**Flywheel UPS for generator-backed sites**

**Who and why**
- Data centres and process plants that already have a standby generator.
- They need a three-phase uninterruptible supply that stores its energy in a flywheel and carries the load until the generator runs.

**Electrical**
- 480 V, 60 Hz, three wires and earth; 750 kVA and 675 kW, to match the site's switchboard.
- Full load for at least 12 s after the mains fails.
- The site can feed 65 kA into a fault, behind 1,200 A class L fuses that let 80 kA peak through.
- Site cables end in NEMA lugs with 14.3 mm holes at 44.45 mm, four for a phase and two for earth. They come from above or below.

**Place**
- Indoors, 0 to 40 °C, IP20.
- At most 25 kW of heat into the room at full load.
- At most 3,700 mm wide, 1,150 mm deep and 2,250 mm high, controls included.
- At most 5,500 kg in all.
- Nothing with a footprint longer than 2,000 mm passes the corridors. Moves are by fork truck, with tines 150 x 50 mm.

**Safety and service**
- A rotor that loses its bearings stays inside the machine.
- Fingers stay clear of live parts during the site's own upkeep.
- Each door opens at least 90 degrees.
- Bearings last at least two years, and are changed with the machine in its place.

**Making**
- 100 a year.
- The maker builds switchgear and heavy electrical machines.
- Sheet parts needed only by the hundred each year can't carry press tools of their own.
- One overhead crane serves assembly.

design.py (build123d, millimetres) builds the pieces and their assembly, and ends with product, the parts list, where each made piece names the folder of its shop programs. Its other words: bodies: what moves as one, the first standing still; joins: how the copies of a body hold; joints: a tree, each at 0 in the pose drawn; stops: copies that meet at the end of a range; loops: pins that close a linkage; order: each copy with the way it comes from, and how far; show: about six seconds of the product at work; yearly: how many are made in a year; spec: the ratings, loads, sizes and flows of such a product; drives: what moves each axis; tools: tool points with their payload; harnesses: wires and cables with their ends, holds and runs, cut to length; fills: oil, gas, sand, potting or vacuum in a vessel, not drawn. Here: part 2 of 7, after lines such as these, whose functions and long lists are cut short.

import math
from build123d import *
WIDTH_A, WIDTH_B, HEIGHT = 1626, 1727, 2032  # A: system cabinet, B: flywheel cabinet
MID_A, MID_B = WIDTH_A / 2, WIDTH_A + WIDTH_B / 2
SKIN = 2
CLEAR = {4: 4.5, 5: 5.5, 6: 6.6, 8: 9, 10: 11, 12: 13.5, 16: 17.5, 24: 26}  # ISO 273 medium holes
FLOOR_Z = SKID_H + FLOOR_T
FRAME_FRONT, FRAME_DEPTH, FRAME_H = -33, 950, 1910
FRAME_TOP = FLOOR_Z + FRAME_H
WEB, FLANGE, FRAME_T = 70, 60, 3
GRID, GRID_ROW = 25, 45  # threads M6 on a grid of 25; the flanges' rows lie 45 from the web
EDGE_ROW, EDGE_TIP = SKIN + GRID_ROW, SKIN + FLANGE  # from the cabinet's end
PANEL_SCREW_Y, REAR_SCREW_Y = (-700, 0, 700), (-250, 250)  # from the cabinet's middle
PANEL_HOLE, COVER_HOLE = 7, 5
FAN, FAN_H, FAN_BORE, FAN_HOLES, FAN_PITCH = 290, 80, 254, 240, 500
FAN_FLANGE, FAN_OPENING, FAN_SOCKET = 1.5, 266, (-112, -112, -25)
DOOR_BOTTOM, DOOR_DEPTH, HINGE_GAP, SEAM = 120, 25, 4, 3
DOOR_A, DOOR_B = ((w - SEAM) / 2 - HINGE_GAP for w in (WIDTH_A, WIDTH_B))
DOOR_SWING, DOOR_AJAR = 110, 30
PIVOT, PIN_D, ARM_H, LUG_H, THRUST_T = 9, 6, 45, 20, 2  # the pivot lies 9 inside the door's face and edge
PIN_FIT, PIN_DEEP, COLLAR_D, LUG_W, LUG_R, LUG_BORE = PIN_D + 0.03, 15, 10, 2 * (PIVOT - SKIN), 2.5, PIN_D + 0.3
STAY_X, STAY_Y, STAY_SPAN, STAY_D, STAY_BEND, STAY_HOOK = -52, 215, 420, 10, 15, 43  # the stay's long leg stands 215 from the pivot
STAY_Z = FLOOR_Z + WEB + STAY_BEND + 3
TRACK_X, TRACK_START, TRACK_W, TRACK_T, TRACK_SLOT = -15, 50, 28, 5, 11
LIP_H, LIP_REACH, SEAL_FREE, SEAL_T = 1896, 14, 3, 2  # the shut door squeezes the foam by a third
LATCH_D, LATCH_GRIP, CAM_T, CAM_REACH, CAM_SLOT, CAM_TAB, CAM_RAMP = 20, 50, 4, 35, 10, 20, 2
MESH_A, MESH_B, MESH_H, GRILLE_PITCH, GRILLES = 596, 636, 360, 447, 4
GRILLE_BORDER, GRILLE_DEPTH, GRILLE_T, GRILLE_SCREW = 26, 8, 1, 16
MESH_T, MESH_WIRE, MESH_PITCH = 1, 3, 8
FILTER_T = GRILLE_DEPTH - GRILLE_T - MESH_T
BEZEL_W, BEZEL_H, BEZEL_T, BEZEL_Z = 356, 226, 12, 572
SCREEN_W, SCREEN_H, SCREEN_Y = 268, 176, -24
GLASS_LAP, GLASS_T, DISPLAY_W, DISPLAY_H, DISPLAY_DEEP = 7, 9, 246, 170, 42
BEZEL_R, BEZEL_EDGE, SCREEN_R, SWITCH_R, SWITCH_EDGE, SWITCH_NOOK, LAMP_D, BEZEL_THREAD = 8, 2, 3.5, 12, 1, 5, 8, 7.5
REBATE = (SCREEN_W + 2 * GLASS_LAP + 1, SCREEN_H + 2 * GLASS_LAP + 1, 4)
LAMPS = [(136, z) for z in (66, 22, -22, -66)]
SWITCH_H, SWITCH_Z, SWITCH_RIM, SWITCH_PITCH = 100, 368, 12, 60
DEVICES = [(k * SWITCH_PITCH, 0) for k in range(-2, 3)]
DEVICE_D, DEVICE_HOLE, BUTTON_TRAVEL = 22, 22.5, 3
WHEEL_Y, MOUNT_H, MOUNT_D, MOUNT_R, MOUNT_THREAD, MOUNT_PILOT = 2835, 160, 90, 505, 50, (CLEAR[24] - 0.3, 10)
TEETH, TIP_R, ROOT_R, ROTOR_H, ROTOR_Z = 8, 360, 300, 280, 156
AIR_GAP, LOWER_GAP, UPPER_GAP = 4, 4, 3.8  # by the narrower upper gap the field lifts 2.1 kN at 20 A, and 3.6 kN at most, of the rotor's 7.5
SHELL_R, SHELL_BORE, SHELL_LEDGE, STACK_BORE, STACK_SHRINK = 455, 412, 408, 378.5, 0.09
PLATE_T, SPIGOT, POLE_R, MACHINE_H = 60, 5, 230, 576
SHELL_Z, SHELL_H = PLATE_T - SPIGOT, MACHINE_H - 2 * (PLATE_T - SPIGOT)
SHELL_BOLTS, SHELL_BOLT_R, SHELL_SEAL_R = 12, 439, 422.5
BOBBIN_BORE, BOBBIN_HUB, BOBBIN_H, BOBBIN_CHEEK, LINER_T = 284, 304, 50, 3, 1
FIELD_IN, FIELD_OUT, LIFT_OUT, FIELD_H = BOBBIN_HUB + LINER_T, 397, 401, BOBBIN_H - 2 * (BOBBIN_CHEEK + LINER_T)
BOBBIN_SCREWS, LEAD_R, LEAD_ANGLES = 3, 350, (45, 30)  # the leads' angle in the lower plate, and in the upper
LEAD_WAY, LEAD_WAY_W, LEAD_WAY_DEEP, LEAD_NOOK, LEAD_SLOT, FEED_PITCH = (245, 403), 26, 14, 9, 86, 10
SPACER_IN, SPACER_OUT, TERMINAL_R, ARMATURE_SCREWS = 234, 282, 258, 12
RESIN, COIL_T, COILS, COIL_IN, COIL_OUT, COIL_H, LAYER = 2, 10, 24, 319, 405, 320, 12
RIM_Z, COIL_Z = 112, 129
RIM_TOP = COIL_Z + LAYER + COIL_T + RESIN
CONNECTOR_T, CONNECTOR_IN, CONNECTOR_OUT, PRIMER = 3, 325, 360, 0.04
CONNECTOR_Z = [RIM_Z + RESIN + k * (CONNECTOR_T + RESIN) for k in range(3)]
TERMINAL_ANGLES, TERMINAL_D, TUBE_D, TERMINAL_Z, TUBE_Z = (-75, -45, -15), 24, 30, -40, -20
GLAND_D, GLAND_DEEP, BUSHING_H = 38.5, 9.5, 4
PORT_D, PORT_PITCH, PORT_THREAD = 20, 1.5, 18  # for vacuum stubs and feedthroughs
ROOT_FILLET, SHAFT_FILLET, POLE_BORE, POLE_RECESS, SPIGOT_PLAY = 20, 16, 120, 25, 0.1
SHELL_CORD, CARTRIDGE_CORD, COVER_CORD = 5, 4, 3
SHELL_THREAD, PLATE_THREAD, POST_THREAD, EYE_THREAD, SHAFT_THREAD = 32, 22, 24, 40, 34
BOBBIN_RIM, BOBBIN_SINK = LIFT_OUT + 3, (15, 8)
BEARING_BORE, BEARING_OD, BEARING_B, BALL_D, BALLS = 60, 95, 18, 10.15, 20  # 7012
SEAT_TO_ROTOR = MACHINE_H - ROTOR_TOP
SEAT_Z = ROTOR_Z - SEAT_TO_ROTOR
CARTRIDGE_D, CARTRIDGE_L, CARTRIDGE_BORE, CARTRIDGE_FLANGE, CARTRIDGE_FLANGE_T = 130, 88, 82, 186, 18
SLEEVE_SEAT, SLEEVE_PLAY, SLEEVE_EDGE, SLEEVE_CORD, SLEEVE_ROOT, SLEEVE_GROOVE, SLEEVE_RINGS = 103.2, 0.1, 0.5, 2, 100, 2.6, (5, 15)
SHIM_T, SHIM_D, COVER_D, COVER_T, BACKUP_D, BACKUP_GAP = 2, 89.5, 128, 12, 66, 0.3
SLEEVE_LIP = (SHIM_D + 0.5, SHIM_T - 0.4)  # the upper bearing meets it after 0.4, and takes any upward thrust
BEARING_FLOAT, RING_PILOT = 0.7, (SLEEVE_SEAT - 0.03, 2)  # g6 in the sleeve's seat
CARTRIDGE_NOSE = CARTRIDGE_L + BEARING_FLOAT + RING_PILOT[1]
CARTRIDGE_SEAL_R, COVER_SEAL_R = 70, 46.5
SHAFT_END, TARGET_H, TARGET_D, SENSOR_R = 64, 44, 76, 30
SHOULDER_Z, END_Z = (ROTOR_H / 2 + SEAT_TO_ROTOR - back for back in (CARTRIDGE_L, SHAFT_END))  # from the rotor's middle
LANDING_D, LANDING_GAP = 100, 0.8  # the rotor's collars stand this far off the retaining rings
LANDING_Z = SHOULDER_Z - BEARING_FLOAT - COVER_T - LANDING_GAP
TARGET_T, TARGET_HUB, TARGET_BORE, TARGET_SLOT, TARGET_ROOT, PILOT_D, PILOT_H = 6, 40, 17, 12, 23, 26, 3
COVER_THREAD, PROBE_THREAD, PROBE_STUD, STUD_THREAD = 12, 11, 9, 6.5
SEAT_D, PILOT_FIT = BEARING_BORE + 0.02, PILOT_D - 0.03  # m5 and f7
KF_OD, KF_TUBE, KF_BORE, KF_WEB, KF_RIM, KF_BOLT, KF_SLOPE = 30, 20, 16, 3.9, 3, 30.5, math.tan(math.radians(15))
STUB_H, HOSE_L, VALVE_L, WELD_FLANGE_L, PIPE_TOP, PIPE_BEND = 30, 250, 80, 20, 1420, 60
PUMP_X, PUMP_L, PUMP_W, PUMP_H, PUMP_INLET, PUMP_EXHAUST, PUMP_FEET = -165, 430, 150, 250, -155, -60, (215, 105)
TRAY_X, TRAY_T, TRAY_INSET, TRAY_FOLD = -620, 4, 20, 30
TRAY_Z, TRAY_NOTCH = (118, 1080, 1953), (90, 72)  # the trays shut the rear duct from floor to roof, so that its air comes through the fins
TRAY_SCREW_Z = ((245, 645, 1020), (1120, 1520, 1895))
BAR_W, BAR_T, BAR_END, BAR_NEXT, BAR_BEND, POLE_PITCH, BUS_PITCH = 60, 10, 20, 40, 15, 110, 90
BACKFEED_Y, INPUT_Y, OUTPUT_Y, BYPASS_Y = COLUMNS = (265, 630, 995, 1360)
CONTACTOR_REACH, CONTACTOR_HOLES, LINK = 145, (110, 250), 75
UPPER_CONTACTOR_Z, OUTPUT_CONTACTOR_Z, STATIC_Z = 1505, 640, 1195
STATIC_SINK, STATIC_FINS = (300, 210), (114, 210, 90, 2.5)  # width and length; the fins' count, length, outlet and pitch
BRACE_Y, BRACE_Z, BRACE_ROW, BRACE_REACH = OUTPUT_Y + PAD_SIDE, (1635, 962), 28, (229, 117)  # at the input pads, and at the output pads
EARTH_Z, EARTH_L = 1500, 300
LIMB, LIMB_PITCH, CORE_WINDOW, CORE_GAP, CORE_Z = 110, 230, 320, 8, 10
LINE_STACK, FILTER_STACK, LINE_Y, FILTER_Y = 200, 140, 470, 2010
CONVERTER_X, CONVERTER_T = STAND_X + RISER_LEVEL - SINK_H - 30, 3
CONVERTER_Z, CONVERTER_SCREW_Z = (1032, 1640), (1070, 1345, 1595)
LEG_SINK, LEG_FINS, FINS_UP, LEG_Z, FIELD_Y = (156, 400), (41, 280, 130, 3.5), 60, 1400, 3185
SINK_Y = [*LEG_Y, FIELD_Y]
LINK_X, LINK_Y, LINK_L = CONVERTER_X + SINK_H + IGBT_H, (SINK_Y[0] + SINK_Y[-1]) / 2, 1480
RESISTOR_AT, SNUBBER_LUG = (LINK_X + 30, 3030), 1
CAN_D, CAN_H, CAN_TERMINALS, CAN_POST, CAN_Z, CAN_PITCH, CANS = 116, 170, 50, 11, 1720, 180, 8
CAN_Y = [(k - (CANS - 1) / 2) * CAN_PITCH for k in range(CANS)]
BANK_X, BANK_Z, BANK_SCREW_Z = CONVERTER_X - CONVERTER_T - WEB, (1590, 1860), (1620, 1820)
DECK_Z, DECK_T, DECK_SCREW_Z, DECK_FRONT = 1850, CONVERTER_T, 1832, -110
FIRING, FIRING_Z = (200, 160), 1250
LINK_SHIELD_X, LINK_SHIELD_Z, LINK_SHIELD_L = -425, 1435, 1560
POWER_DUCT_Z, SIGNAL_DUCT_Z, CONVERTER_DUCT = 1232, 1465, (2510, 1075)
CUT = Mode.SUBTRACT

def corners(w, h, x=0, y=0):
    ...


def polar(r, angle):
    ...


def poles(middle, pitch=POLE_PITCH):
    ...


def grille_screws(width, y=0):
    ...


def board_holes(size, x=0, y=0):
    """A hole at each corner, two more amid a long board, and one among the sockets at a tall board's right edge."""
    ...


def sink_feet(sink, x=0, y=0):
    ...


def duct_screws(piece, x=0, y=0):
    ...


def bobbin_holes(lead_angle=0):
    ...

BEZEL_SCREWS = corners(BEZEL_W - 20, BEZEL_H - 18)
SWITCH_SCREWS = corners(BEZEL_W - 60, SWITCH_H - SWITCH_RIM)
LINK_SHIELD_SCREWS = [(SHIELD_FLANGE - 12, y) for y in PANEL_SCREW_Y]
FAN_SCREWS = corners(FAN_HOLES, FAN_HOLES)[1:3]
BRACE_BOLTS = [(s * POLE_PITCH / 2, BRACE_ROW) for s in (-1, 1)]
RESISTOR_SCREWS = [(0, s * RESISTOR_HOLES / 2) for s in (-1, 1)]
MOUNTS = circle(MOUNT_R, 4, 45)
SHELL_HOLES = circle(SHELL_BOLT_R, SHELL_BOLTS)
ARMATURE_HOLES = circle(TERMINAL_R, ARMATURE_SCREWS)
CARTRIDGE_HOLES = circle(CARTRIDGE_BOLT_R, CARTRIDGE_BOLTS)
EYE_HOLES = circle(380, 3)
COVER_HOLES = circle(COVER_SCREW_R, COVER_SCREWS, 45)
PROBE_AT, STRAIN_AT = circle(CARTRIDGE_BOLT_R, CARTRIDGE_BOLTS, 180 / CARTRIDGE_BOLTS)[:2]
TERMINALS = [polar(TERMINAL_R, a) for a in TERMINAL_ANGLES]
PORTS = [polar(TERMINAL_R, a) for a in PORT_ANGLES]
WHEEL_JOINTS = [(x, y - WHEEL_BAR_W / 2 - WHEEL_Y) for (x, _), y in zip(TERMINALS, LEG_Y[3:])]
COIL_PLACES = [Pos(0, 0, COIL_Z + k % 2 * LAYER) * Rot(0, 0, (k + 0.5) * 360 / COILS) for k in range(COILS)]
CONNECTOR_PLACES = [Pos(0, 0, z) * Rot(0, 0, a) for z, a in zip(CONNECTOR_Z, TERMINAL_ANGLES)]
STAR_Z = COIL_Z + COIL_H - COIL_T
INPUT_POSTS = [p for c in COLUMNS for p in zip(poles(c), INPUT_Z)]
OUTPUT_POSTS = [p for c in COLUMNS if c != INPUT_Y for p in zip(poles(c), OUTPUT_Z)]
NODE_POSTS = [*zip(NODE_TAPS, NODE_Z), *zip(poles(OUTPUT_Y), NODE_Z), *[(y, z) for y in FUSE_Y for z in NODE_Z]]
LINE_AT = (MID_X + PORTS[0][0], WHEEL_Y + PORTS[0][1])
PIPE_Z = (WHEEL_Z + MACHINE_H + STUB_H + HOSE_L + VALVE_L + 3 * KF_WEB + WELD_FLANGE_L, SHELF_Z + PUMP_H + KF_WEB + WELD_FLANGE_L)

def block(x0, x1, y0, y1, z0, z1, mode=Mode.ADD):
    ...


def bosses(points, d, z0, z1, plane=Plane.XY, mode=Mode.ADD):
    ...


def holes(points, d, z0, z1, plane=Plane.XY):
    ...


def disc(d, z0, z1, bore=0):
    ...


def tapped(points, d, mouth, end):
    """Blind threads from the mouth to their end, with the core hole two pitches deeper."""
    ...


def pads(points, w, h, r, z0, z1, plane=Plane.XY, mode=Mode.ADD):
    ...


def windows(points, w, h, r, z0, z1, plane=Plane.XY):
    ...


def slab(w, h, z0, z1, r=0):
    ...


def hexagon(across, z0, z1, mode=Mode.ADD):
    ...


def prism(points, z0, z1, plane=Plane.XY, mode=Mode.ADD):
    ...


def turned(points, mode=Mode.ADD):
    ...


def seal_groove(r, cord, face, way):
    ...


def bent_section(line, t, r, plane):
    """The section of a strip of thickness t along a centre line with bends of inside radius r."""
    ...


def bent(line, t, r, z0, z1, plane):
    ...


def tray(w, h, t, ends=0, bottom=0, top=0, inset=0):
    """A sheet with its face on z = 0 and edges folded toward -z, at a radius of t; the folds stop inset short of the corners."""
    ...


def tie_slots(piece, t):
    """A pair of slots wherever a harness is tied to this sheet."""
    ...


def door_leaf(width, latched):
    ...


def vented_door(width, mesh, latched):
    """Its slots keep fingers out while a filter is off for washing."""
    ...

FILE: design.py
def make_flywheel_door():
    return vented_door(DOOR_B, MESH_B, True)


def make_control_door():
    with BuildPart() as door:
        door_leaf(DOOR_A, True)
        windows([(SCREEN_Y, BEZEL_Z)], DISPLAY_W + 2, DISPLAY_H + 2, 2, -SKIN, 0)
        windows([(0, SWITCH_Z)], BEZEL_W - 60, SWITCH_H - 44, 4, -SKIN, 0)
        holes([(y, BEZEL_Z + z) for y, z in LAMPS], 12, -SKIN, 0)
        holes([(y, BEZEL_Z + z) for y, z in BEZEL_SCREWS] + [(y, SWITCH_Z + z) for y, z in SWITCH_SCREWS], CLEAR[4], -SKIN, 0)
    return door.part


def make_door_lip():
    """Welded inside a left door's free edge (x = 0); the right door shuts on it."""
    back = -DOOR_DEPTH - SEAL_T - SKIN / 2
    with BuildPart() as lip:
        bent([(-1.5 * SKIN, -6), (-1.5 * SKIN, back), (LIP_REACH, back)], SKIN, SKIN, -LIP_H / 2, LIP_H / 2, Plane.XZ)
    return lip.part


def make_door_strip():
    with BuildPart() as strip:
        slab(LIP_REACH - 2, LIP_H, 0, SEAL_FREE)
    return strip.part


def make_hinge_arm():
    """A gooseneck from the post to the pivot; the door's edge swings inside it, and stays 5 degrees short of its back."""
    swing = math.radians(DOOR_SWING + 5)
    back = (SKIN - PIVOT) * math.sin(swing) + (PIVOT - DOOR_DEPTH) * math.cos(swing)
    post, screw = FRAME_FRONT + PIVOT, EDGE_ROW - HINGE_GAP - PIVOT
    with BuildPart() as arm:
        prism([(0, back), (20, back), (20, post), (46, post), (46, post + 4), (26, post + 4), (26, 5.5), (0, 5.5)], -ARM_H / 2, ARM_H / 2)
        disc(11, -ARM_H / 2, ARM_H / 2, PIN_D)
        holes([(screw, s * GRID / 2) for s in (-1, 1)], CLEAR[6], -post - 4, -post, Plane.XZ)
    return arm.part


PIN_SHANK = [(PIN_D - 1, -PIN_DEEP), (PIN_FIT, 1 - PIN_DEEP), (PIN_FIT, 0), (COLLAR_D, 0)]  # diameters and heights
PIN_JOURNAL = [(PIN_D - 2, LUG_H), (PIN_D, LUG_H - 2), (PIN_D, THRUST_T), (COLLAR_D, THRUST_T)]


def make_hinge_pin():
    """Pressed into the arm up to the collar that carries the door."""
    with BuildPart() as pin:
        turned([(0, -PIN_DEEP), *[(d / 2, z) for d, z in PIN_SHANK + PIN_JOURNAL[::-1]], (0, LUG_H)])
    return pin.part


def make_hinge_lug():
    with BuildPart() as lug:
        slab(LUG_W, LUG_W, 0, LUG_H, LUG_R)
        holes([(0, 0)], LUG_BORE, 0, LUG_H)
    return lug.part


def stay_reach(angle):
    """How far from the pivot the stay's short leg stands in its track, with the door open by this angle."""
    leg = Vector(STAY_X + PIVOT, STAY_Y).rotate(Axis.Z, angle)
    return leg.Y + math.sqrt(STAY_SPAN ** 2 - (leg.X - TRACK_X - PIVOT) ** 2)


def make_door_stay():
    """Its long leg stands on the base and turns in the bottom rail; its short leg runs in the door's track."""
    top = STAY_Z - FLOOR_Z
    with BuildPart() as stay:
        with BuildLine(Plane.XZ):
            FilletPolyline((0, 0), (0, top), (STAY_SPAN, top), (STAY_SPAN, top - STAY_HOOK), radius=STAY_BEND)
        with BuildSketch():
            Circle(STAY_D / 2)
        sweep()
    return stay.part


def make_stay_track():
    """Welded on edge inside the door, with x from the pivot; the near end of its slot stops the door."""
    near, far = stay_reach(DOOR_SWING) - STAY_D / 2, round(stay_reach(0)) + STAY_D
    with BuildPart() as track:
        pads([((TRACK_START + far + STAY_D) / 2, SKIN + TRACK_W / 2)], far + STAY_D - TRACK_START, TRACK_W, 3, 0, TRACK_T)
        with BuildSketch():
            with Locations(((near + far) / 2, -TRACK_X)):
                SlotOverall(far - near, TRACK_SLOT)
        extrude(amount=TRACK_T, mode=CUT)
    return track.part


def grille_frame(width):
    with BuildPart() as frame:
        tray(width + 2 * GRILLE_BORDER, MESH_H + 2 * GRILLE_BORDER, GRILLE_T, GRILLE_DEPTH, GRILLE_DEPTH, GRILLE_DEPTH)
        windows([(0, 0)], width, MESH_H, 3, -GRILLE_T, 0)
        holes(grille_screws(width), COVER_HOLE, -GRILLE_T, 0)
    return frame.part


def air_filter(width):
    """Wire mesh on a pad, in one flat rim."""
    face, layer = FILTER_T + MESH_T, 0.35 * MESH_T
    with BuildPart() as panel:
        slab(width + 2 * GRILLE_BORDER - 5, MESH_H + 2 * GRILLE_BORDER - 5, 0, face, 2)
        holes(grille_screws(width), COVER_HOLE, 0, face)
        windows([(0, 0)], width + 4, MESH_H + 4, 0, FILTER_T, face)
        for plane, across, along, crest in ((Plane.XZ, width, MESH_H, face - MESH_T / 2), (Plane.YZ, MESH_H, width, face - 0.1)):
            with BuildSketch(plane):
                with GridLocations(MESH_PITCH, 0, across // MESH_PITCH, 1):
                    Polygon((-MESH_WIRE / 2, crest - layer), (MESH_WIRE / 2, crest - layer), (0, crest), align=None)
            extrude(amount=along / 2 + 2, both=True)
    return panel.part


def make_narrow_grille_frame():
    return grille_frame(MESH_A)


def make_wide_grille_frame():
    return grille_frame(MESH_B)


def make_narrow_air_filter():
    return air_filter(MESH_A)


def make_wide_air_filter():
    return air_filter(MESH_B)


def make_latch_housing():
    with BuildPart() as housing:
        turned([(7, 3), (11, 3), (12, 0), (LATCH_D / 2, 0), (LATCH_D / 2, 0.1 - LATCH_GRIP), (6, 0.1 - LATCH_GRIP), (6, -8), (7, -8)])
        prism([(0, 0), *[polar(LATCH_D, a) for a in (-90 + CAM_TAB, -135, -180 - CAM_TAB)]], -LATCH_GRIP, 3 - LATCH_GRIP, mode=CUT)  # a quarter turn for the cam's tab
    return housing.part


def make_latch_spindle():
    with BuildPart() as spindle:
        disc(13.9, -8, 2)
        disc(11.9, -LATCH_GRIP, -8)
        slab(8, 8, -LATCH_GRIP - CAM_T + 0.5, -LATCH_GRIP)
        hexagon(8, -5, 2, CUT)
        holes([(0, 0)], 6, -LATCH_GRIP - CAM_T, 12 - LATCH_GRIP)
    return spindle.part


def make_latch_cam():
    with BuildPart() as cam:
        pads([(0, (CAM_REACH - 9) / 2)], 18, CAM_REACH + 9, 8, 0, CAM_T)
        for s in (-1, 1):  # ramps draw the door onto its seal
            prism([(3 * s, CAM_T), (9 * s, CAM_T), (9 * s, CAM_T - CAM_RAMP)], -CAM_REACH, -LATCH_D / 2, Plane.XZ, CUT)
        windows([(0, 0)], 8.1, 8.1, 0, 0, CAM_T)
        prism([polar(r, -90 + s * CAM_TAB) for r, s in ((6.7, -1), (9, -1), (9, 1), (6.7, 1))], CAM_T, CAM_T + 2.5)
    return cam.part


def make_latch_nut():
    return nut(LATCH_D, 24, 5)


def make_door_interlock_sensor():  # senses the door's steel before its nose
    with BuildPart() as sensor:
        block(-10, 72, -20, 20, 0, 4)
        block(10, 72, -20, 20, 0, 20)
        holes([(0, s * GRID / 2) for s in (-1, 1)], CLEAR[6], 0, 4)
    return sensor.part


# Operator's panel

def make_display_bezel():
    with BuildPart() as bezel:
        slab(BEZEL_W, BEZEL_H, 0, BEZEL_T, BEZEL_R)
        chamfer(bezel.edges().group_by(Axis.Z)[-1], BEZEL_EDGE)
        windows([(SCREEN_Y, 0)], SCREEN_W, SCREEN_H, SCREEN_R, 0, BEZEL_T)
        windows([(SCREEN_Y, 0)], *REBATE, 0, GLASS_T)
        holes(LAMPS, LAMP_D, 0, BEZEL_T)
        tapped(BEZEL_SCREWS, 4, 0, BEZEL_THREAD)
    return bezel.part


def make_touch_display():
    with BuildPart() as display:
        slab(SCREEN_W + 2 * GLASS_LAP, SCREEN_H + 2 * GLASS_LAP, 0, GLASS_T, 4)
        slab(DISPLAY_W, DISPLAY_H, -DISPLAY_DEEP, 0, 3)
        windows([(0, -DISPLAY_H / 2)], 16.4, 14, 0, -27.7, -16.3)  # socket
    return display.part


def make_status_lamp():
    with BuildPart() as lamp:
        turned([(0, -28), (4, -28), (4, 0), (5, 0), (5, 1), (3, 2.5), (0, 3)])
    return lamp.part


def make_switch_frame():
    with BuildPart() as frame:
        slab(BEZEL_W, SWITCH_H, 0, BEZEL_T, SWITCH_R)
        chamfer(frame.edges().group_by(Axis.Z)[-1], SWITCH_EDGE)
        windows([(0, 0)], BEZEL_W - 2 * SWITCH_RIM, SWITCH_H - 2 * SWITCH_RIM, SWITCH_NOOK, 0, BEZEL_T)
        tapped(SWITCH_SCREWS, 4, 0, BEZEL_THREAD)
    return frame.part


def make_switch_plate():
    with BuildPart() as plate:
        slab(BEZEL_W, SWITCH_H, 0, SKIN, SWITCH_R)
        holes(DEVICES, DEVICE_HOLE, 0, SKIN)  # 22 mm holes, IEC 60947-5-1
        holes(SWITCH_SCREWS, CLEAR[4], 0, SKIN)
    return plate.part


def device_body(rim, floor):
    with BuildPart() as body:
        turned([(0, -38), (9, -38), (9, -20), (DEVICE_D / 2, -20), (DEVICE_D / 2, 0), (15, 0), (15, rim - 1), (14, rim), (9, rim), (9, floor), (0, floor)])
    return body.part


def button_cap():
    with BuildPart() as cap:
        disc(17.9, -6, 6)
        chamfer(cap.edges().group_by(Axis.Z)[-1], 0.8)
    return cap.part


def make_push_button_body():
    return device_body(5, -6 - BUTTON_TRAVEL)


def make_push_button_cap():
    return button_cap()


def make_stop_button_body():
    return device_body(8, -6 - BUTTON_TRAVEL)


def make_stop_button_cap():
    return button_cap()


def make_key_switch_body():
    return device_body(6, -14)


def make_key_switch_plug():
    with BuildPart() as plug:
        disc(17.9, -14, 6)
        slab(2.4, 9, 6, 14)
        pads([(0, 23)], 24, 22, 8, -1.2, 1.2, Plane.YZ)  # the key's bow
        holes([(0, 29)], 4, -1.2, 1.2, Plane.YZ)
    return plug.part


def make_device_nut():
    return nut(DEVICE_D, 25, 3)


# Fans

def make_fan_frame():
    """Drops into the roof from above and lies on its flange; it lifts out with its guard, and unplugs."""
    x, y, z = FAN_SOCKET
    with BuildPart() as frame:
        with BuildSketch() as guard:  # ring slots 8 wide keep fingers from the blades
            for r in range(FAN_BORE // 2, 50, -11):
                Circle(r)
                Circle(r - 8, mode=CUT)
            Rectangle(FAN, 8, mode=CUT)
            Rectangle(8, FAN, mode=CUT)
        slab(FAN, FAN, 0, FAN_FLANGE, 12)
        extrude(guard.sketch, FAN_FLANGE, mode=CUT)
        disc(FAN_BORE + 8, -FAN_H, 0, FAN_BORE)
        slab(FAN_BORE + 4, 8, -10, 0)
        slab(8, FAN_BORE + 4, -10, 0)
        disc(84, -16, 0)
        disc(60, -60, -16)  # stator
        pads([(x, y)], 24, 24, 2, z, 0)
        windows([(x, y)], 16, 16, 0, z, z + 8)  # socket
        holes(FAN_SCREWS, COVER_HOLE, 0, FAN_FLANGE)
    return frame.part


def make_fan_impeller():
    """Seven sickle blades on the motor's bell; they blow upward as it turns left."""
    with BuildPart() as blade:
        for r, lead, chord, slope in ((38, 0, 48, 52), (84, 4, 70, 36), (FAN_BORE / 2, 26, 92, 24)):
            with BuildSketch(Plane.YZ.offset(r)):
                with Locations((lead, -46)):
                    Rectangle(chord, 2, rotation=-slope)
        loft()
        bosses([(0, 0)], FAN_BORE - 6, -FAN_H, 0, mode=Mode.INTERSECT)
    with BuildPart() as impeller:
        disc(92, -74, -18)
        fillet(impeller.edges().group_by(Axis.Z)[0], 5)
        with PolarLocations(0, 7):
            add(blade.part)
        holes([(0, 0)], 60.1, -60.05, -18)
    return impeller.part


# Flywheel machine

def make_rotor():
    """One forging: eight teeth of like polarity, and at each end a landing collar, a backup journal and a bearing seat."""
    face, seat, half = ROTOR_H / 2, SEAT_D / 2, 90 / TEETH
    with BuildPart() as rotor:
        with BuildSketch() as outline:
            Circle(TIP_R)
            with PolarLocations(0, TEETH):
                Polygon((0, 0), polar(1.2 * TIP_R, -half), polar(1.2 * TIP_R, half), align=None, mode=CUT)
            Circle(ROOT_R)
            fillet([v for v in outline.vertices() if abs(math.hypot(v.X, v.Y) - ROOT_R) < 1 and abs(v.Y) > 1], ROOT_FILLET)
        extrude(amount=face, both=True)
        disc(BACKUP_D, -SHOULDER_Z, SHOULDER_Z)
        disc(LANDING_D, -LANDING_Z, LANDING_Z)
        fillet([e for e in rotor.edges().filter_by(GeomType.CIRCLE) if abs(e.radius - LANDING_D / 2) < 0.1 and abs(e.arc_center.Z) < face + 1], SHAFT_FILLET)
        for s in (-1, 1):
            turned([(0, s * SHOULDER_Z), (seat, s * SHOULDER_Z), (seat, s * (END_Z - 2)), (seat - 1, s * END_Z), (0, s * END_Z)])
            tapped([(0, 0)], 16, s * END_Z, s * (END_Z - SHAFT_THREAD))  # for the eye bolt, the fitting tool and the target
            holes([(0, 0)], PILOT_D, *sorted((s * END_Z, s * (END_Z - PILOT_H - 1))))
    return rotor.part


SHELL_INSIDE = [(SHELL_BORE + 1, SHELL_H), (SHELL_BORE, SHELL_H - 1), (SHELL_BORE, ROTOR_Z - SHELL_Z), (SHELL_LEDGE, ROTOR_Z - SHELL_Z), (SHELL_LEDGE, 1), (SHELL_LEDGE + 1, 0)]


def make_housing_shell():
    with BuildPart() as shell:
        turned([(SHELL_R, 0), (SHELL_R, SHELL_H), *SHELL_INSIDE])
        for face, way in ((0, 1), (SHELL_H, -1)):
            seal_groove(SHELL_SEAL_R, SHELL_CORD, face, way)
            tapped(SHELL_HOLES, 16, face, face + way * SHELL_THREAD)
    return shell.part


def plate_section(spigot_r, pole_z):
    """The inner side of an end plate, from its rim to its port; the pole leads the field into the rotor's face."""
    spigot_r -= SPIGOT_PLAY
    return [(SHELL_R, SHELL_Z), (spigot_r, SHELL_Z), (spigot_r, PLATE_T), (POLE_R, PLATE_T), (POLE_R, pole_z),
            (POLE_BORE, pole_z), (POLE_BORE - 15, pole_z - POLE_RECESS), (CARTRIDGE_D / 2, pole_z - POLE_RECESS)]


LOWER_SECTION, UPPER_SECTION = plate_section(SHELL_LEDGE, ROTOR_Z - LOWER_GAP), plate_section(SHELL_BORE, SEAT_TO_ROTOR - UPPER_GAP)
UPPER_PORTS, UPPER_POSTS = ([(x, -y) for x, y in points] for points in (PORTS, WHEEL_JOINTS))


def lead_way(angle):
    """The corners of the channel that runs under a bobbin, over the feedthrough, and ends in the open inside the bobbin's bore."""
    return [tuple(Vector(LEAD_WAY[k], s * LEAD_WAY_W / 2).rotate(Axis.Z, angle))[:2] for k, s in ((0, -1), (1, -1), (1, 1), (0, 1))]


def end_plate(section, seat, lead_angle, ports=()):
    """Its outer face lies on z = 0; the cartridge's flange bears at the height seat."""
    ports = [polar(LEAD_R, lead_angle), *ports]
    turned([(CARTRIDGE_D / 2, 0), (SHELL_R, 0), *section])
    seal_groove(CARTRIDGE_SEAL_R, CARTRIDGE_CORD, seat, 1)
    holes(SHELL_HOLES, CLEAR[16], 0, SHELL_Z)
    tapped(CARTRIDGE_HOLES, 10, seat, seat + PLATE_THREAD)
    tapped(bobbin_holes(lead_angle), 8, PLATE_T, PLATE_T - PLATE_THREAD)
    holes(ports, PORT_D - PORT_PITCH, 0, PLATE_T)
    holes(ports, PORT_D, 0, PORT_THREAD)
    with BuildSketch(Plane.XY.offset(PLATE_T)) as way:
        Polygon(*lead_way(lead_angle), align=None)
        fillet(way.vertices(), LEAD_NOOK)
    extrude(way.sketch, -LEAD_WAY_DEEP, mode=CUT)


def make_lower_end_plate():
    with BuildPart() as plate:
        with BuildSketch() as feet:
            with PolarLocations(MOUNT_R - 50, len(MOUNTS), 45):
                SlotCenterToCenter(100, MOUNT_D)
            Circle(SHELL_R)
            fillet([v for v in feet.vertices() if abs(math.hypot(v.X, v.Y) - SHELL_R) < 1 and abs(v.Y) > 1], ROOT_FILLET)
            Circle(POLE_R, mode=CUT)
        extrude(amount=SHELL_Z)
        end_plate(LOWER_SECTION, SEAT_Z, LEAD_ANGLES[0])
        holes(MOUNTS, CLEAR[24], 0, SHELL_Z)
        holes([(0, 0)], CARTRIDGE_FLANGE + 4, 0, SEAT_Z)
        tapped(ARMATURE_HOLES, 10, PLATE_T, PLATE_T - PLATE_THREAD)
        holes(TERMINALS, TUBE_D + 0.5, 0, PLATE_T)
        holes(TERMINALS, GLAND_D, PLATE_T - GLAND_DEEP, PLATE_T)
    return plate.part


def make_upper_end_plate():
    """Drawn like the lower one; it is turned over about x in the machine."""
    with BuildPart() as plate:
        end_plate(UPPER_SECTION, 0, LEAD_ANGLES[1], UPPER_PORTS)
        tapped(UPPER_POSTS, 12, 0, POST_THREAD)
        tapped(EYE_HOLES, 24, 0, EYE_THREAD)  # lifting eyes
    return plate.part


def make_laminated_ring():
    with BuildPart() as ring:
        disc(2 * SHELL_BORE + STACK_SHRINK, 0, ROTOR_H, 2 * STACK_BORE)  # shrunk into the warmed shell; it is ground 0.09 larger than the bore
    return ring.part


def make_field_bobbin():
    rim, top = BOBBIN_RIM, BOBBIN_H - BOBBIN_CHEEK
    with BuildPart() as bobbin:
        turned([(BOBBIN_BORE, 0), (rim, 0), (rim, BOBBIN_CHEEK), (BOBBIN_HUB, BOBBIN_CHEEK), (BOBBIN_HUB, top), (rim, top), (rim, BOBBIN_H), (BOBBIN_BORE, BOBBIN_H)])
        holes(bobbin_holes(), CLEAR[8], 0, BOBBIN_H)
        holes(bobbin_holes(), BOBBIN_SINK[0], BOBBIN_H - BOBBIN_SINK[1], BOBBIN_H)
        windows([(LEAD_R, 0)], LEAD_SLOT, LEAD_WAY_W, LEAD_NOOK, 0, BOBBIN_CHEEK)  # for the coils' tails
    return bobbin.part


def make_field_liner():
    """Mica and glass tape on the bobbin's hub and both cheeks: class H insulation to earth, tested at 3 kV."""
    high = FIELD_H + LINER_T
    with BuildPart() as liner:
        turned([(BOBBIN_HUB, 0), (BOBBIN_RIM, 0), (BOBBIN_RIM, LINER_T), (FIELD_IN, LINER_T), (FIELD_IN, high), (BOBBIN_RIM, high),
                (BOBBIN_RIM, high + LINER_T), (BOBBIN_HUB, high + LINER_T)])
    return liner.part


def make_field_coil():
    """Foil, so that in the vacuum every turn gives its heat edgewise to the end plate: 1 kW over 0.2 m2, 45 K above the plate."""
    with BuildPart() as coil:
        disc(2 * FIELD_OUT, 0, FIELD_H, 2 * FIELD_IN)
    return coil.part


def make_lift_coil():
    with BuildPart() as coil:
        disc(2 * LIFT_OUT, 0, FIELD_H, 2 * FIELD_OUT)
    return coil.part


def make_armature_spacer():
    with BuildPart() as spacer:
        disc(2 * SPACER_OUT, 0, RIM_Z - PLATE_T, 2 * SPACER_IN)
        holes(ARMATURE_HOLES, CLEAR[10], 0, RIM_Z - PLATE_T)
        holes(TERMINALS, TUBE_D + 1, 0, RIM_Z - PLATE_T)
    return spacer.part


def make_armature_coil():
    """Litz wire, pressed to a Z. The legs of its two neighbours lie in its eye."""
    wall, reach = TIP_R + AIR_GAP + RESIN + COIL_T / 2, 1.2 * COIL_OUT
    span, eye = 360 / COILS - 0.25, 180 / COILS + 0.25
    section = bent_section([(COIL_IN - 5, COIL_T / 2), (wall, COIL_T / 2), (wall, COIL_H - COIL_T / 2), (COIL_OUT + 5, COIL_H - COIL_T / 2)], COIL_T, 3, Plane.XZ)
    with BuildPart() as coil:
        with BuildSketch() as plan:
            Polygon((0, 0), polar(reach, -span), polar(reach, span), align=None)
            Circle(COIL_OUT, mode=Mode.INTERSECT)
            Rectangle(2 * COIL_IN, reach, mode=CUT)
            fillet(plan.vertices().group_by(Axis.X)[1], 24)
            fillet(plan.vertices().group_by(Axis.X)[0], 40)
        extrude(amount=COIL_H)
        revolve(section.rotate(Axis.Z, -2 * span), Axis.Z, 4 * span, mode=Mode.INTERSECT)
        with BuildSketch():
            Polygon((0, 0), polar(reach, -eye), polar(reach, eye), align=None)
            Circle(wall + COIL_T / 2 + 4, mode=Mode.INTERSECT)
            Circle(wall - COIL_T / 2 - 4, mode=CUT)
        extrude(amount=COIL_H, mode=CUT)
    return coil.part


def phase_connector(phase):
    """A ring with a tab for its terminal and a finger to each of its eight coils."""
    t, top = CONNECTOR_T, RIM_TOP - RESIN - CONNECTOR_Z[phase]
    with BuildPart() as finger:
        bent([(CONNECTOR_IN + 5, t / 2), (COIL_IN - t / 2, t / 2), (COIL_IN - t / 2, top)], t, t, -8, 8, Plane.XZ)
    with BuildPart() as ring:
        disc(2 * CONNECTOR_OUT, 0, t, 2 * CONNECTOR_IN)
        block(TERMINAL_R, CONNECTOR_IN + 5, -19, 19, 0, t)
        bosses([(TERMINAL_R, 0)], 38, 0, t)
        holes([(TERMINAL_R, 0)], TERMINAL_D + 0.1, 0, t)
        with PolarLocations(0, TEETH, 180 / TEETH):
            add(finger.part)
    return ring.part


def make_phase_connector_u():
    return phase_connector(0)


def make_phase_connector_v():
    return phase_connector(1)


def make_phase_connector_w():
    return phase_connector(2)


def make_star_ring():
    with BuildPart() as ring:
        disc(2 * (COIL_OUT + CONNECTOR_T), 0, LAYER + COIL_T, 2 * COIL_OUT)
    return ring.part


def make_phase_terminal():
    with BuildPart() as rod:
        disc(TERMINAL_D, 0, COIL_Z - RESIN - TERMINAL_Z)
        tapped([(0, 0)], 12, 0, POST_THREAD)
    return rod.part


def make_terminal_tube():
    with BuildPart() as tube:
        disc(TUBE_D, 0, CONNECTOR_Z[0] - TUBE_Z)
        chamfer(tube.edges().group_by(Axis.Z)[0], 1.5)
        holes([(0, 0)], TERMINAL_D + 0.1, 0, CONNECTOR_Z[0] - TUBE_Z)
    return tube.part


def make_compression_bushing():
    with BuildPart() as bushing:
        disc(GLAND_D - 0.2, 0, BUSHING_H, TUBE_D + 0.2)
    return bushing.part


def make_armature_casting():
    """Filled epoxy, cast under vacuum round coils, connectors and terminals."""
    bore, wall, rim = TIP_R + AIR_GAP, STACK_BORE - 0.5, COIL_OUT + CONNECTOR_T + PRIMER + RESIN  # thermal paste fills the play at the wall
    top = COIL_Z + LAYER + COIL_H + RESIN
    coil, connectors = make_armature_coil(), [phase_connector(k) for k in range(3)]
    with BuildPart() as casting:
        turned([(SPACER_IN, RIM_Z), (wall - 1, RIM_Z), (wall, RIM_Z + 3), (wall, STAR_Z - RESIN), (rim, STAR_Z - RESIN), (rim, top), (bore, top),
                (bore, RIM_TOP), (SPACER_IN, RIM_TOP)])
        with Locations(*[(x, y, RIM_TOP) for x, y in ARMATURE_HOLES]):
            CounterSinkHole(CLEAR[10] / 2, 11.2, RIM_TOP - RIM_Z, 90)
        holes(TERMINALS, TUBE_D, RIM_Z, CONNECTOR_Z[0])
        holes(TERMINALS, TERMINAL_D + 0.1, RIM_Z, COIL_Z - RESIN)
        turned([(COIL_OUT - PRIMER, STAR_Z), (rim - RESIN, STAR_Z), (rim - RESIN, top - RESIN), (COIL_OUT - PRIMER, top - RESIN)], CUT)  # the primed star ring
        add([place * coil for place in COIL_PLACES], mode=CUT)
        add([place * ring for place, ring in zip(CONNECTOR_PLACES, connectors)], mode=CUT)
    return casting.part


CARTRIDGE_FIT, CARTRIDGE_SHOULDER = CARTRIDGE_D - 0.03, CARTRIDGE_L - BEARING_B - SHIM_T  # g6 in the end plate's port
SLEEVE_D, SLEEVE_L = SLEEVE_SEAT - 2 * SLEEVE_PLAY, BEARING_B + SHIM_T - SLEEVE_PLAY


def make_bearing_cartridge():
    body, bore, seat, back = CARTRIDGE_FIT / 2, CARTRIDGE_BORE / 2, SLEEVE_SEAT / 2, -CARTRIDGE_FLANGE_T
    with BuildPart() as cartridge:
        turned([(bore, back), (CARTRIDGE_FLANGE / 2, back), (CARTRIDGE_FLANGE / 2, 0), (body, 0), (body, CARTRIDGE_NOSE - 3), (body - 1, CARTRIDGE_NOSE),
                (seat + 0.5, CARTRIDGE_NOSE), (seat, CARTRIDGE_NOSE - 0.5), (seat, CARTRIDGE_SHOULDER), (bore, CARTRIDGE_SHOULDER)])
        seal_groove(COVER_SEAL_R, COVER_CORD, back, 1)
        holes(CARTRIDGE_HOLES, CLEAR[10], back, 0)
        tapped(COVER_HOLES, 6, back, back + COVER_THREAD)  # for the cover, or the puller
        tapped(COVER_HOLES, 6, CARTRIDGE_NOSE, CARTRIDGE_NOSE - COVER_THREAD)
        tapped([PROBE_AT, STRAIN_AT], 8, back, back + PROBE_THREAD)
    return cartridge.part


def make_bearing_sleeve():
    """Floats on two O-rings, which damp the rotor's vibration; the upper bearing slides in it as the shaft warms."""
    with BuildPart() as sleeve:
        disc(SLEEVE_D, 0, SLEEVE_L, BEARING_OD)  # H6 for a bearing 7012
        chamfer(sleeve.edges().filter_by(GeomType.CIRCLE), SLEEVE_EDGE)
        disc(SLEEVE_ROOT, 0, SLEEVE_LIP[1], SLEEVE_LIP[0])
        for z in SLEEVE_RINGS:
            with BuildSketch(Plane.XZ):
                with Locations((SLEEVE_D / 2, z)):
                    Rectangle(SLEEVE_D - SLEEVE_ROOT, SLEEVE_GROOVE)
            revolve(axis=Axis.Z, mode=CUT)
    return sleeve.part


def make_retaining_ring():
    """Keeps the bearing in its cartridge, with room to float; when the cartridge is pulled, its flat face draws the inner ring off the shaft.
    If the bearing fails, its bore catches the rotor's journal and its back the collar, 2.2 before the rotor would touch the armature."""
    with BuildPart() as ring:
        disc(RING_PILOT[0], 0, RING_PILOT[1])
        disc(COVER_D, RING_PILOT[1], COVER_T)
        holes([(0, 0)], BACKUP_D + 2 * BACKUP_GAP, 0, COVER_T)
        holes(COVER_HOLES, CLEAR[6], 0, COVER_T)
    return ring.part


def make_bearing_shim():  # ground to set the pole gaps
    with BuildPart() as ring:
        disc(SHIM_D, 0, SHIM_T, CARTRIDGE_BORE)
    return ring.part


def make_wave_spring():
    t, waves = 0.8, 6
    half = [(5, SHIM_T + 0.2 - t / 2), (17, t / 2), (30, t / 2)]
    with BuildPart() as wave:
        bent([(-y, z) for y, z in half[::-1]] + half, t, 30, 30, 50, Plane.YZ)
        prism([(0, 0), polar(70, -180 / waves), polar(70, 180 / waves)], 0, 2 * SHIM_T, mode=Mode.INTERSECT)
    with BuildPart() as spring:
        with PolarLocations(0, waves):
            add(wave.part)
        bosses([(0, 0)], SHIM_D, 0, 2 * SHIM_T, mode=Mode.INTERSECT)
        holes([(0, 0)], CARTRIDGE_BORE, 0, 2 * SHIM_T)
    return spring.part


def make_bearing_cover():
    with BuildPart() as cover:
        disc(COVER_D, 0, COVER_T)
        holes(COVER_HOLES, CLEAR[6], 0, COVER_T)
    return cover.part


def make_sensor_cover():
    with BuildPart() as cover:
        add(make_bearing_cover())
        holes([(SENSOR_R, 0)], 12, 0, COVER_T)
        tapped([(-SENSOR_R, 0)], 6, COVER_T, COVER_T - STUD_THREAD)
    return cover.part


def make_speed_target():
    """One tooth for each of the rotor's; a pilot centres it on the shaft. After each fitting the converter starts the rotor open-loop,
    measures the target's angle against the armature's voltage, and stores it."""
    with BuildPart() as target:
        disc(PILOT_FIT, -PILOT_H, 0)
        chamfer(target.edges().group_by(Axis.Z)[0], 0.5)
        disc(TARGET_HUB, 0, TARGET_H)
        disc(TARGET_D, TARGET_H - TARGET_T, TARGET_H)
        with BuildSketch(Plane.XY.offset(TARGET_H)):
            with PolarLocations(TARGET_D / 2, TEETH):
                SlotOverall(TARGET_D - 2 * TARGET_ROOT, TARGET_SLOT)
        extrude(amount=-TARGET_T, mode=CUT)
        holes([(0, 0)], TARGET_BORE, -PILOT_H, TARGET_H)
    return target.part


def make_bearing_outer_ring():
    mean = (BEARING_BORE + BEARING_OD) / 4
    with BuildPart() as ring:
        with BuildSketch(Plane.XZ):  # a high shoulder at the back, relieved at the front
            back, front = mean + 0.2 * BALL_D, mean + 0.47 * BALL_D
            Polygon((back, 0), (BEARING_OD / 2, 0), (BEARING_OD / 2, BEARING_B), (front, BEARING_B), (front, BEARING_B / 2), (back, BEARING_B / 2), align=None)
            with Locations((mean, BEARING_B / 2)):
                Circle(0.52 * BALL_D, mode=CUT)
        revolve(axis=Axis.Z)
        chamfer(ring.edges().filter_by(GeomType.CIRCLE).group_by(SortBy.RADIUS)[-1], 1.1)
    return ring.part


def make_bearing_inner_ring():
    mean = (BEARING_BORE + BEARING_OD) / 4
    with BuildPart() as ring:
        disc(2 * mean - 0.6 * BALL_D, 0, BEARING_B, BEARING_BORE)
        chamfer(ring.edges().filter_by(GeomType.CIRCLE).group_by(SortBy.RADIUS)[0], 1.1)
        with BuildSketch(Plane.XZ):  # the cage
            with Locations((mean, BEARING_B / 2)):
                Rectangle(0.24 * BALL_D, 0.86 * BEARING_B)
        revolve(axis=Axis.Z)
        with Locations((0, 0, BEARING_B / 2)):
            with PolarLocations(mean, BALLS):
                Sphere(BALL_D / 2)
    return ring.part


def make_flywheel_mount():
    """Located by its pilot and welded all round to the base plate."""
    with BuildPart() as mount:
        disc(MOUNT_D, 0, MOUNT_H)
        chamfer(mount.edges().filter_by(GeomType.CIRCLE), 1)
        disc(MOUNT_PILOT[0], -MOUNT_PILOT[1], 0)
        chamfer(mount.edges().group_by(Axis.Z)[0], 1)
        tapped([(0, 0)], 24, MOUNT_H, MOUNT_H - MOUNT_THREAD)
    return mount.part


def make_speed_sensor():
    with BuildPart() as sensor:
        disc(10, 1.5 - COVER_T - CARTRIDGE_FLANGE_T - SHAFT_END + TARGET_H, 0)
        disc(12, -COVER_T, 26)
        hexagon(19, 0, 12)
    return sensor.part


def make_accelerometer():
    with BuildPart() as sensor:
        disc(6, -5, 0)
        hexagon(19, 0, 8)
        disc(17, 8, 26)
    return sensor.part


def make_temperature_probe():
    with BuildPart() as probe:
        disc(8, -PROBE_STUD, 24)
        hexagon(12, 0, 8)
    return probe.part


def make_bearing_load_sensor():
    """Feels the strain in the lower cartridge's flange; by it the controller sets the lift coils' current, and leaves a tenth of the rotor's weight on the bearing."""
    with BuildPart() as sensor:
        disc(8, -PROBE_STUD, 42)
        hexagon(17, 0, 8)
        disc(16, 8, 36)
    return sensor.part


def make_field_feedthrough():
    with BuildPart() as feedthrough:
        disc(16, -24, 0)
        disc(20, -14, 0)
        hexagon(41, 0, 10)
        disc(40, 10, 22)
        bosses([((k - 1.5) * FEED_PITCH, 0) for k in range(4)], 4, 22, 36)
    return feedthrough.part

# Vacuum line

def kf_flange(length):
    """ISO-KF16, its face on z = 0 and its tube toward +z."""
    with BuildPart() as flange:
        turned([(KF_BORE / 2, 2.5), (8.6, 2.5), (8.6, 0), (KF_OD / 2, 0), (KF_OD / 2, KF_RIM), (KF_TUBE / 2, KF_RIM + KF_SLOPE * (KF_OD - KF_TUBE) / 2),
                (KF_TUBE / 2, length), (KF_BORE / 2, length)])
    return flange.part


def kf_mouth(length, z, x=0):
    """A flange that looks up at height z."""
    add(Location((x, 0, z), (180, 0, 0)) * kf_flange(length))


def make_vacuum_stub():
    with BuildPart() as stub:
        hexagon(27, 0, 8)
        disc(20, -14, 8, KF_BORE)
        kf_mouth(STUB_H - 8, STUB_H)
    return stub.part


def make_weld_flange():
    return kf_flange(WELD_FLANGE_L)


def make_vacuum_hose():
    with BuildPart() as hose:
        add(kf_flange(25))
        folds = [(13 if k % 2 else KF_TUBE / 2, 25 + k * 5) for k in range((HOSE_L - 50) // 5 + 1)]
        turned([(KF_BORE / 2, 25), *folds, (KF_BORE / 2, HOSE_L - 25)])
        kf_mouth(25, HOSE_L)
    return hose.part


def make_vacuum_valve():
    with BuildPart() as valve:
        add(kf_flange(20))
        slab(40, 40, 20, VALVE_L - 20, 4)
        bosses([(0, VALVE_L / 2)], 36, -70, -20, Plane.XZ)  # solenoid
        holes([(0, 0)], KF_BORE, 20, VALVE_L - 20)
        kf_mouth(20, VALVE_L)
    return valve.part


def make_vacuum_pipe():
    span, top = PUMP_X - LINE_AT[0], PIPE_TOP - PIPE_Z[0]
    with BuildPart() as pipe:
        with BuildLine(Plane.XZ):
            FilletPolyline((0, 0), (0, top), (span, top), (span, PIPE_Z[1] - PIPE_Z[0]), radius=PIPE_BEND)
        with BuildSketch():
            Circle(KF_TUBE / 2)
            Circle(KF_BORE / 2, mode=CUT)
        sweep()
    return pipe.part


def make_centering_ring():
    with BuildPart() as ring:
        disc(29.2, -KF_WEB / 2, KF_WEB / 2)
        fillet(ring.edges().filter_by(GeomType.CIRCLE), 1.8)
        disc(17, -4, 4, KF_BORE)
    return ring.part


def clamp_half(side):
    """The hinge lies toward -x and the lugs toward +x; the V groove draws two flanges together."""
    groove = [(r, KF_WEB / 2 + KF_RIM + KF_SLOPE * (KF_OD / 2 - r)) for r in (KF_TUBE / 2, KF_OD / 2 + 1)]
    disc(45, -8, 8)
    block(0, KF_BOLT + 6, -9, 9, -8, 8)
    bosses([(-26.5, 0)], 12, -8, 8)
    turned(groove + [(r, -z) for r, z in groove[::-1]], CUT)
    holes([(0, 0)], KF_TUBE + 2, -8, 8)
    block(0, 40, -1, 1, -8, 8, CUT)
    windows([(0, -side * 15)], 80, 30, 0, -8, 8)


def make_flange_clamp():
    with BuildPart() as half:
        clamp_half(-1)
        bosses([(KF_BOLT, 0)], 5, -9, 25, Plane.XZ)  # bolt and wing nut
        bosses([(KF_BOLT, 0)], 11, 9, 17, Plane.XZ)
        pads([(KF_BOLT, -18)], 3, 10, 0, -13, 13)
    return half.part


def make_flange_clamp_jaw():
    with BuildPart() as half:
        clamp_half(1)
        holes([(KF_BOLT, 0)], 5, -9, 0, Plane.XZ)
    return half.part


def make_vacuum_gauge():
    with BuildPart() as gauge:
        add(kf_flange(28))
        slab(33, 33, 28, 85, 3)
    return gauge.part


def make_mist_filter():
    with BuildPart() as can:
        add(kf_flange(24))
        turned([(KF_BORE / 2, 24), (28, 24), (28, 84), (KF_TUBE / 2, 90), (KF_TUBE / 2, 98), (KF_BORE / 2, 98)])
    return can.part


def make_vacuum_pump():
    top, motor, end, side = PUMP_H - 30, 0.85 * PUMP_W, PUMP_L / 2, 0.45 * PUMP_W
    axis = (0, 20 + motor / 2)
    with BuildPart() as pump:
        pads([(0, (top + 14) / 2)], 2 * side, top - 14, 10, -end, 0, Plane.YZ)  # oil box
        windows([(s * side, z) for s in (-1, 1) for z in range(50, top - 20, 22)], 8, 12, 0, 20 - end, -40, Plane.YZ)  # its ribs
        bosses([(0, 0.45 * top)], 42, -4 - end, -end, Plane.YZ)  # sight glass
        holes([(0, 0.45 * top)], 32, -4 - end, -1 - end, Plane.YZ)
        bosses([(0, 34)], 18, -8 - end, -end, Plane.YZ)  # drain plug
        bosses([(22 - end, 38), (-20, -38)], 24, top, top + 12)  # filler plug, gas ballast knob
        slab(PUMP_FEET[0] + 30, PUMP_W, 0, 14, 8)
        holes(corners(*PUMP_FEET), 8, 0, 14)
        with BuildSketch(Plane.YZ):  # the motor's ribbed frame
            with Locations(axis):
                Circle(motor / 2 - 9)
                with PolarLocations(motor / 2 - 7, 20):
                    Rectangle(12, 3)
        extrude(amount=end - 55)
        bosses([axis], motor, 0, 14, Plane.YZ)  # its flange
        bosses([axis], motor, end - 55, end, Plane.YZ)  # fan cowl
        fillet(pump.edges().group_by(Axis.X)[-1], 12)
        windows([(0, axis[1] + 12 * k) for k in range(-2, 3)], 70, 6, 0, end - 3, end, Plane.YZ)
        pads([(0.2 * PUMP_L, 0)], 94, 82, 4, motor, motor + 57)  # terminal box
        for x in (PUMP_INLET, PUMP_EXHAUST):
            kf_mouth(30, PUMP_H, x)
    return pump.part


# Trays and shelves

def mounting_tray(width, span, t, screw_z, top=TRAY_FOLD, corner=EDGE_TIP - TRAY_INSET):
    """A tray between two uprights; gives the function that turns a cabinet's (y, z) into the tray's own."""
    middle = (MID_A if width == WIDTH_A else MID_B, sum(span) / 2)
    tray(width - 2 * TRAY_INSET, span[1] - span[0] - 1, t, bottom=TRAY_FOLD, top=top, inset=corner + 3)
    holes([(s * (width / 2 - EDGE_ROW), z - middle[1]) for s in (-1, 1) for z in screw_z], PANEL_HOLE, -t, 0)
    return lambda points: [(y - middle[0], z - middle[1]) for y, z in points]


def make_lower_switchgear_tray():
    with BuildPart() as sheet:
        own = mounting_tray(WIDTH_A, TRAY_Z[:2], TRAY_T, TRAY_SCREW_Z[0], corner=TRAY_NOTCH[0])
        windows(own([(y, TRAY_Z[0]) for y in (TRAY_INSET, WIDTH_A - TRAY_INSET)]), *(2 * side for side in TRAY_NOTCH), 5, -TRAY_T, 0)  # round the side rails and the earth cable
        holes(own(OUTPUT_POSTS + NODE_POSTS), CLEAR[12], -TRAY_T, 0)
        holes(own(corners(*CONTACTOR_HOLES, OUTPUT_Y, OUTPUT_CONTACTOR_Z)), 8, -TRAY_T, 0)
        windows(own([(y, 560) for y in poles(LINE_Y, LIMB_PITCH)]), 120, 80, 10, -TRAY_T, 0)  # draw air past the line inductor
        tie_slots("Lower switchgear tray", TRAY_T)
    return sheet.part


def make_upper_switchgear_tray():
    with BuildPart() as sheet:
        own = mounting_tray(WIDTH_A, TRAY_Z[1:], TRAY_T, TRAY_SCREW_Z[1], top=-TRAY_FOLD)  # its top folds forward, clear of the fans
        holes(own(INPUT_POSTS + [(OUTPUT_Y + s * (EARTH_L / 2 - BAR_END), EARTH_Z) for s in (-1, 1)]), CLEAR[12], -TRAY_T, 0)
        holes(own([p for y in (BACKFEED_Y, INPUT_Y, BYPASS_Y) for p in corners(*CONTACTOR_HOLES, y, UPPER_CONTACTOR_Z)]), 8, -TRAY_T, 0)
        holes(own([p for y in (BACKFEED_Y, INPUT_Y) for p in sink_feet(STATIC_SINK, y, STATIC_Z)]), 6, -TRAY_T, 0)
        holes(own([(BRACE_Y + y, BRACE_Z[0] - z) for y, z in BRACE_BOLTS]), 6, -TRAY_T, 0)
        holes(own(board_holes(FIRING, OUTPUT_Y, FIRING_Z)), 4, -TRAY_T, 0)
        windows(own([(BACKFEED_Y, STATIC_Z), (INPUT_Y, STATIC_Z)]), STATIC_SINK[0] - 16, STATIC_FINS[2], 10, -TRAY_T, 0)  # from the fins into the rear duct
        tie_slots("Upper switchgear tray", TRAY_T)
    return sheet.part


def make_converter_tray():
    with BuildPart() as sheet:
        own = mounting_tray(WIDTH_B, CONVERTER_Z, CONVERTER_T, CONVERTER_SCREW_Z, top=CONVERTER_X - BANK_X - 1)
        holes(own([p for y in SINK_Y for p in sink_feet(LEG_SINK, y, LEG_Z)]), 6, -CONVERTER_T, 0)
        windows(own([(y, LEG_Z + FINS_UP) for y in SINK_Y]), LEG_SINK[0] - 16, LEG_FINS[2], 10, -CONVERTER_T, 0)  # from the fins into the rear duct
        holes(own(duct_screws("Converter duct", *CONVERTER_DUCT)), 4, -CONVERTER_T, 0)
    return sheet.part


def make_capacitor_tray():
    with BuildPart() as sheet:
        own = mounting_tray(WIDTH_B, BANK_Z, CONVERTER_T, BANK_SCREW_Z)
        holes(own([(LINK_Y + y, CAN_Z) for y in CAN_Y]), CLEAR[12], -CONVERTER_T, 0)
        holes(own([(MID_B + y, DECK_SCREW_Z) for y in PANEL_SCREW_Y]), 6, -CONVERTER_T, 0)
        holes(own([(LINK_Y + y + CAN_PITCH / 2, CAN_Z + 60) for y in CAN_Y[:-1]]), 30, -CONVERTER_T, 0)  # draw air between the cans
    return sheet.part


def make_air_deck():
    """The floor of the fans' plenum."""
    half, lip = WIDTH_B / 2 - EDGE_TIP - 2, FRAME_TOP - WEB - DECK_Z
    with BuildPart() as deck:
        bent([(DECK_T / 2, -30), (DECK_T / 2, 0), (DECK_FRONT - BANK_X, 0), (DECK_FRONT - BANK_X, lip - DECK_T / 2),
              (FRAME_FRONT - GRID_ROW + 10 - BANK_X, lip - DECK_T / 2)], DECK_T, DECK_T, -half, half, Plane.XZ)
        holes([(y, DECK_SCREW_Z - DECK_Z) for y in PANEL_SCREW_Y], PANEL_HOLE, 0, DECK_T, Plane.YZ)
        holes([(FRAME_FRONT - GRID_ROW - BANK_X, y) for y in PANEL_SCREW_Y], PANEL_HOLE, lip - DECK_T, lip)
        holes([(LINK_SHIELD_X + x - BANK_X, y) for x, y in LINK_SHIELD_SCREWS], 6, -DECK_T / 2, DECK_T / 2)
        holes([(RESISTOR_AT[0] + x - BANK_X, RESISTOR_AT[1] + y - MID_B) for x, y in RESISTOR_SCREWS], 4, -DECK_T / 2, DECK_T / 2)
        tie_slots("Air deck", DECK_T)
    return deck.part
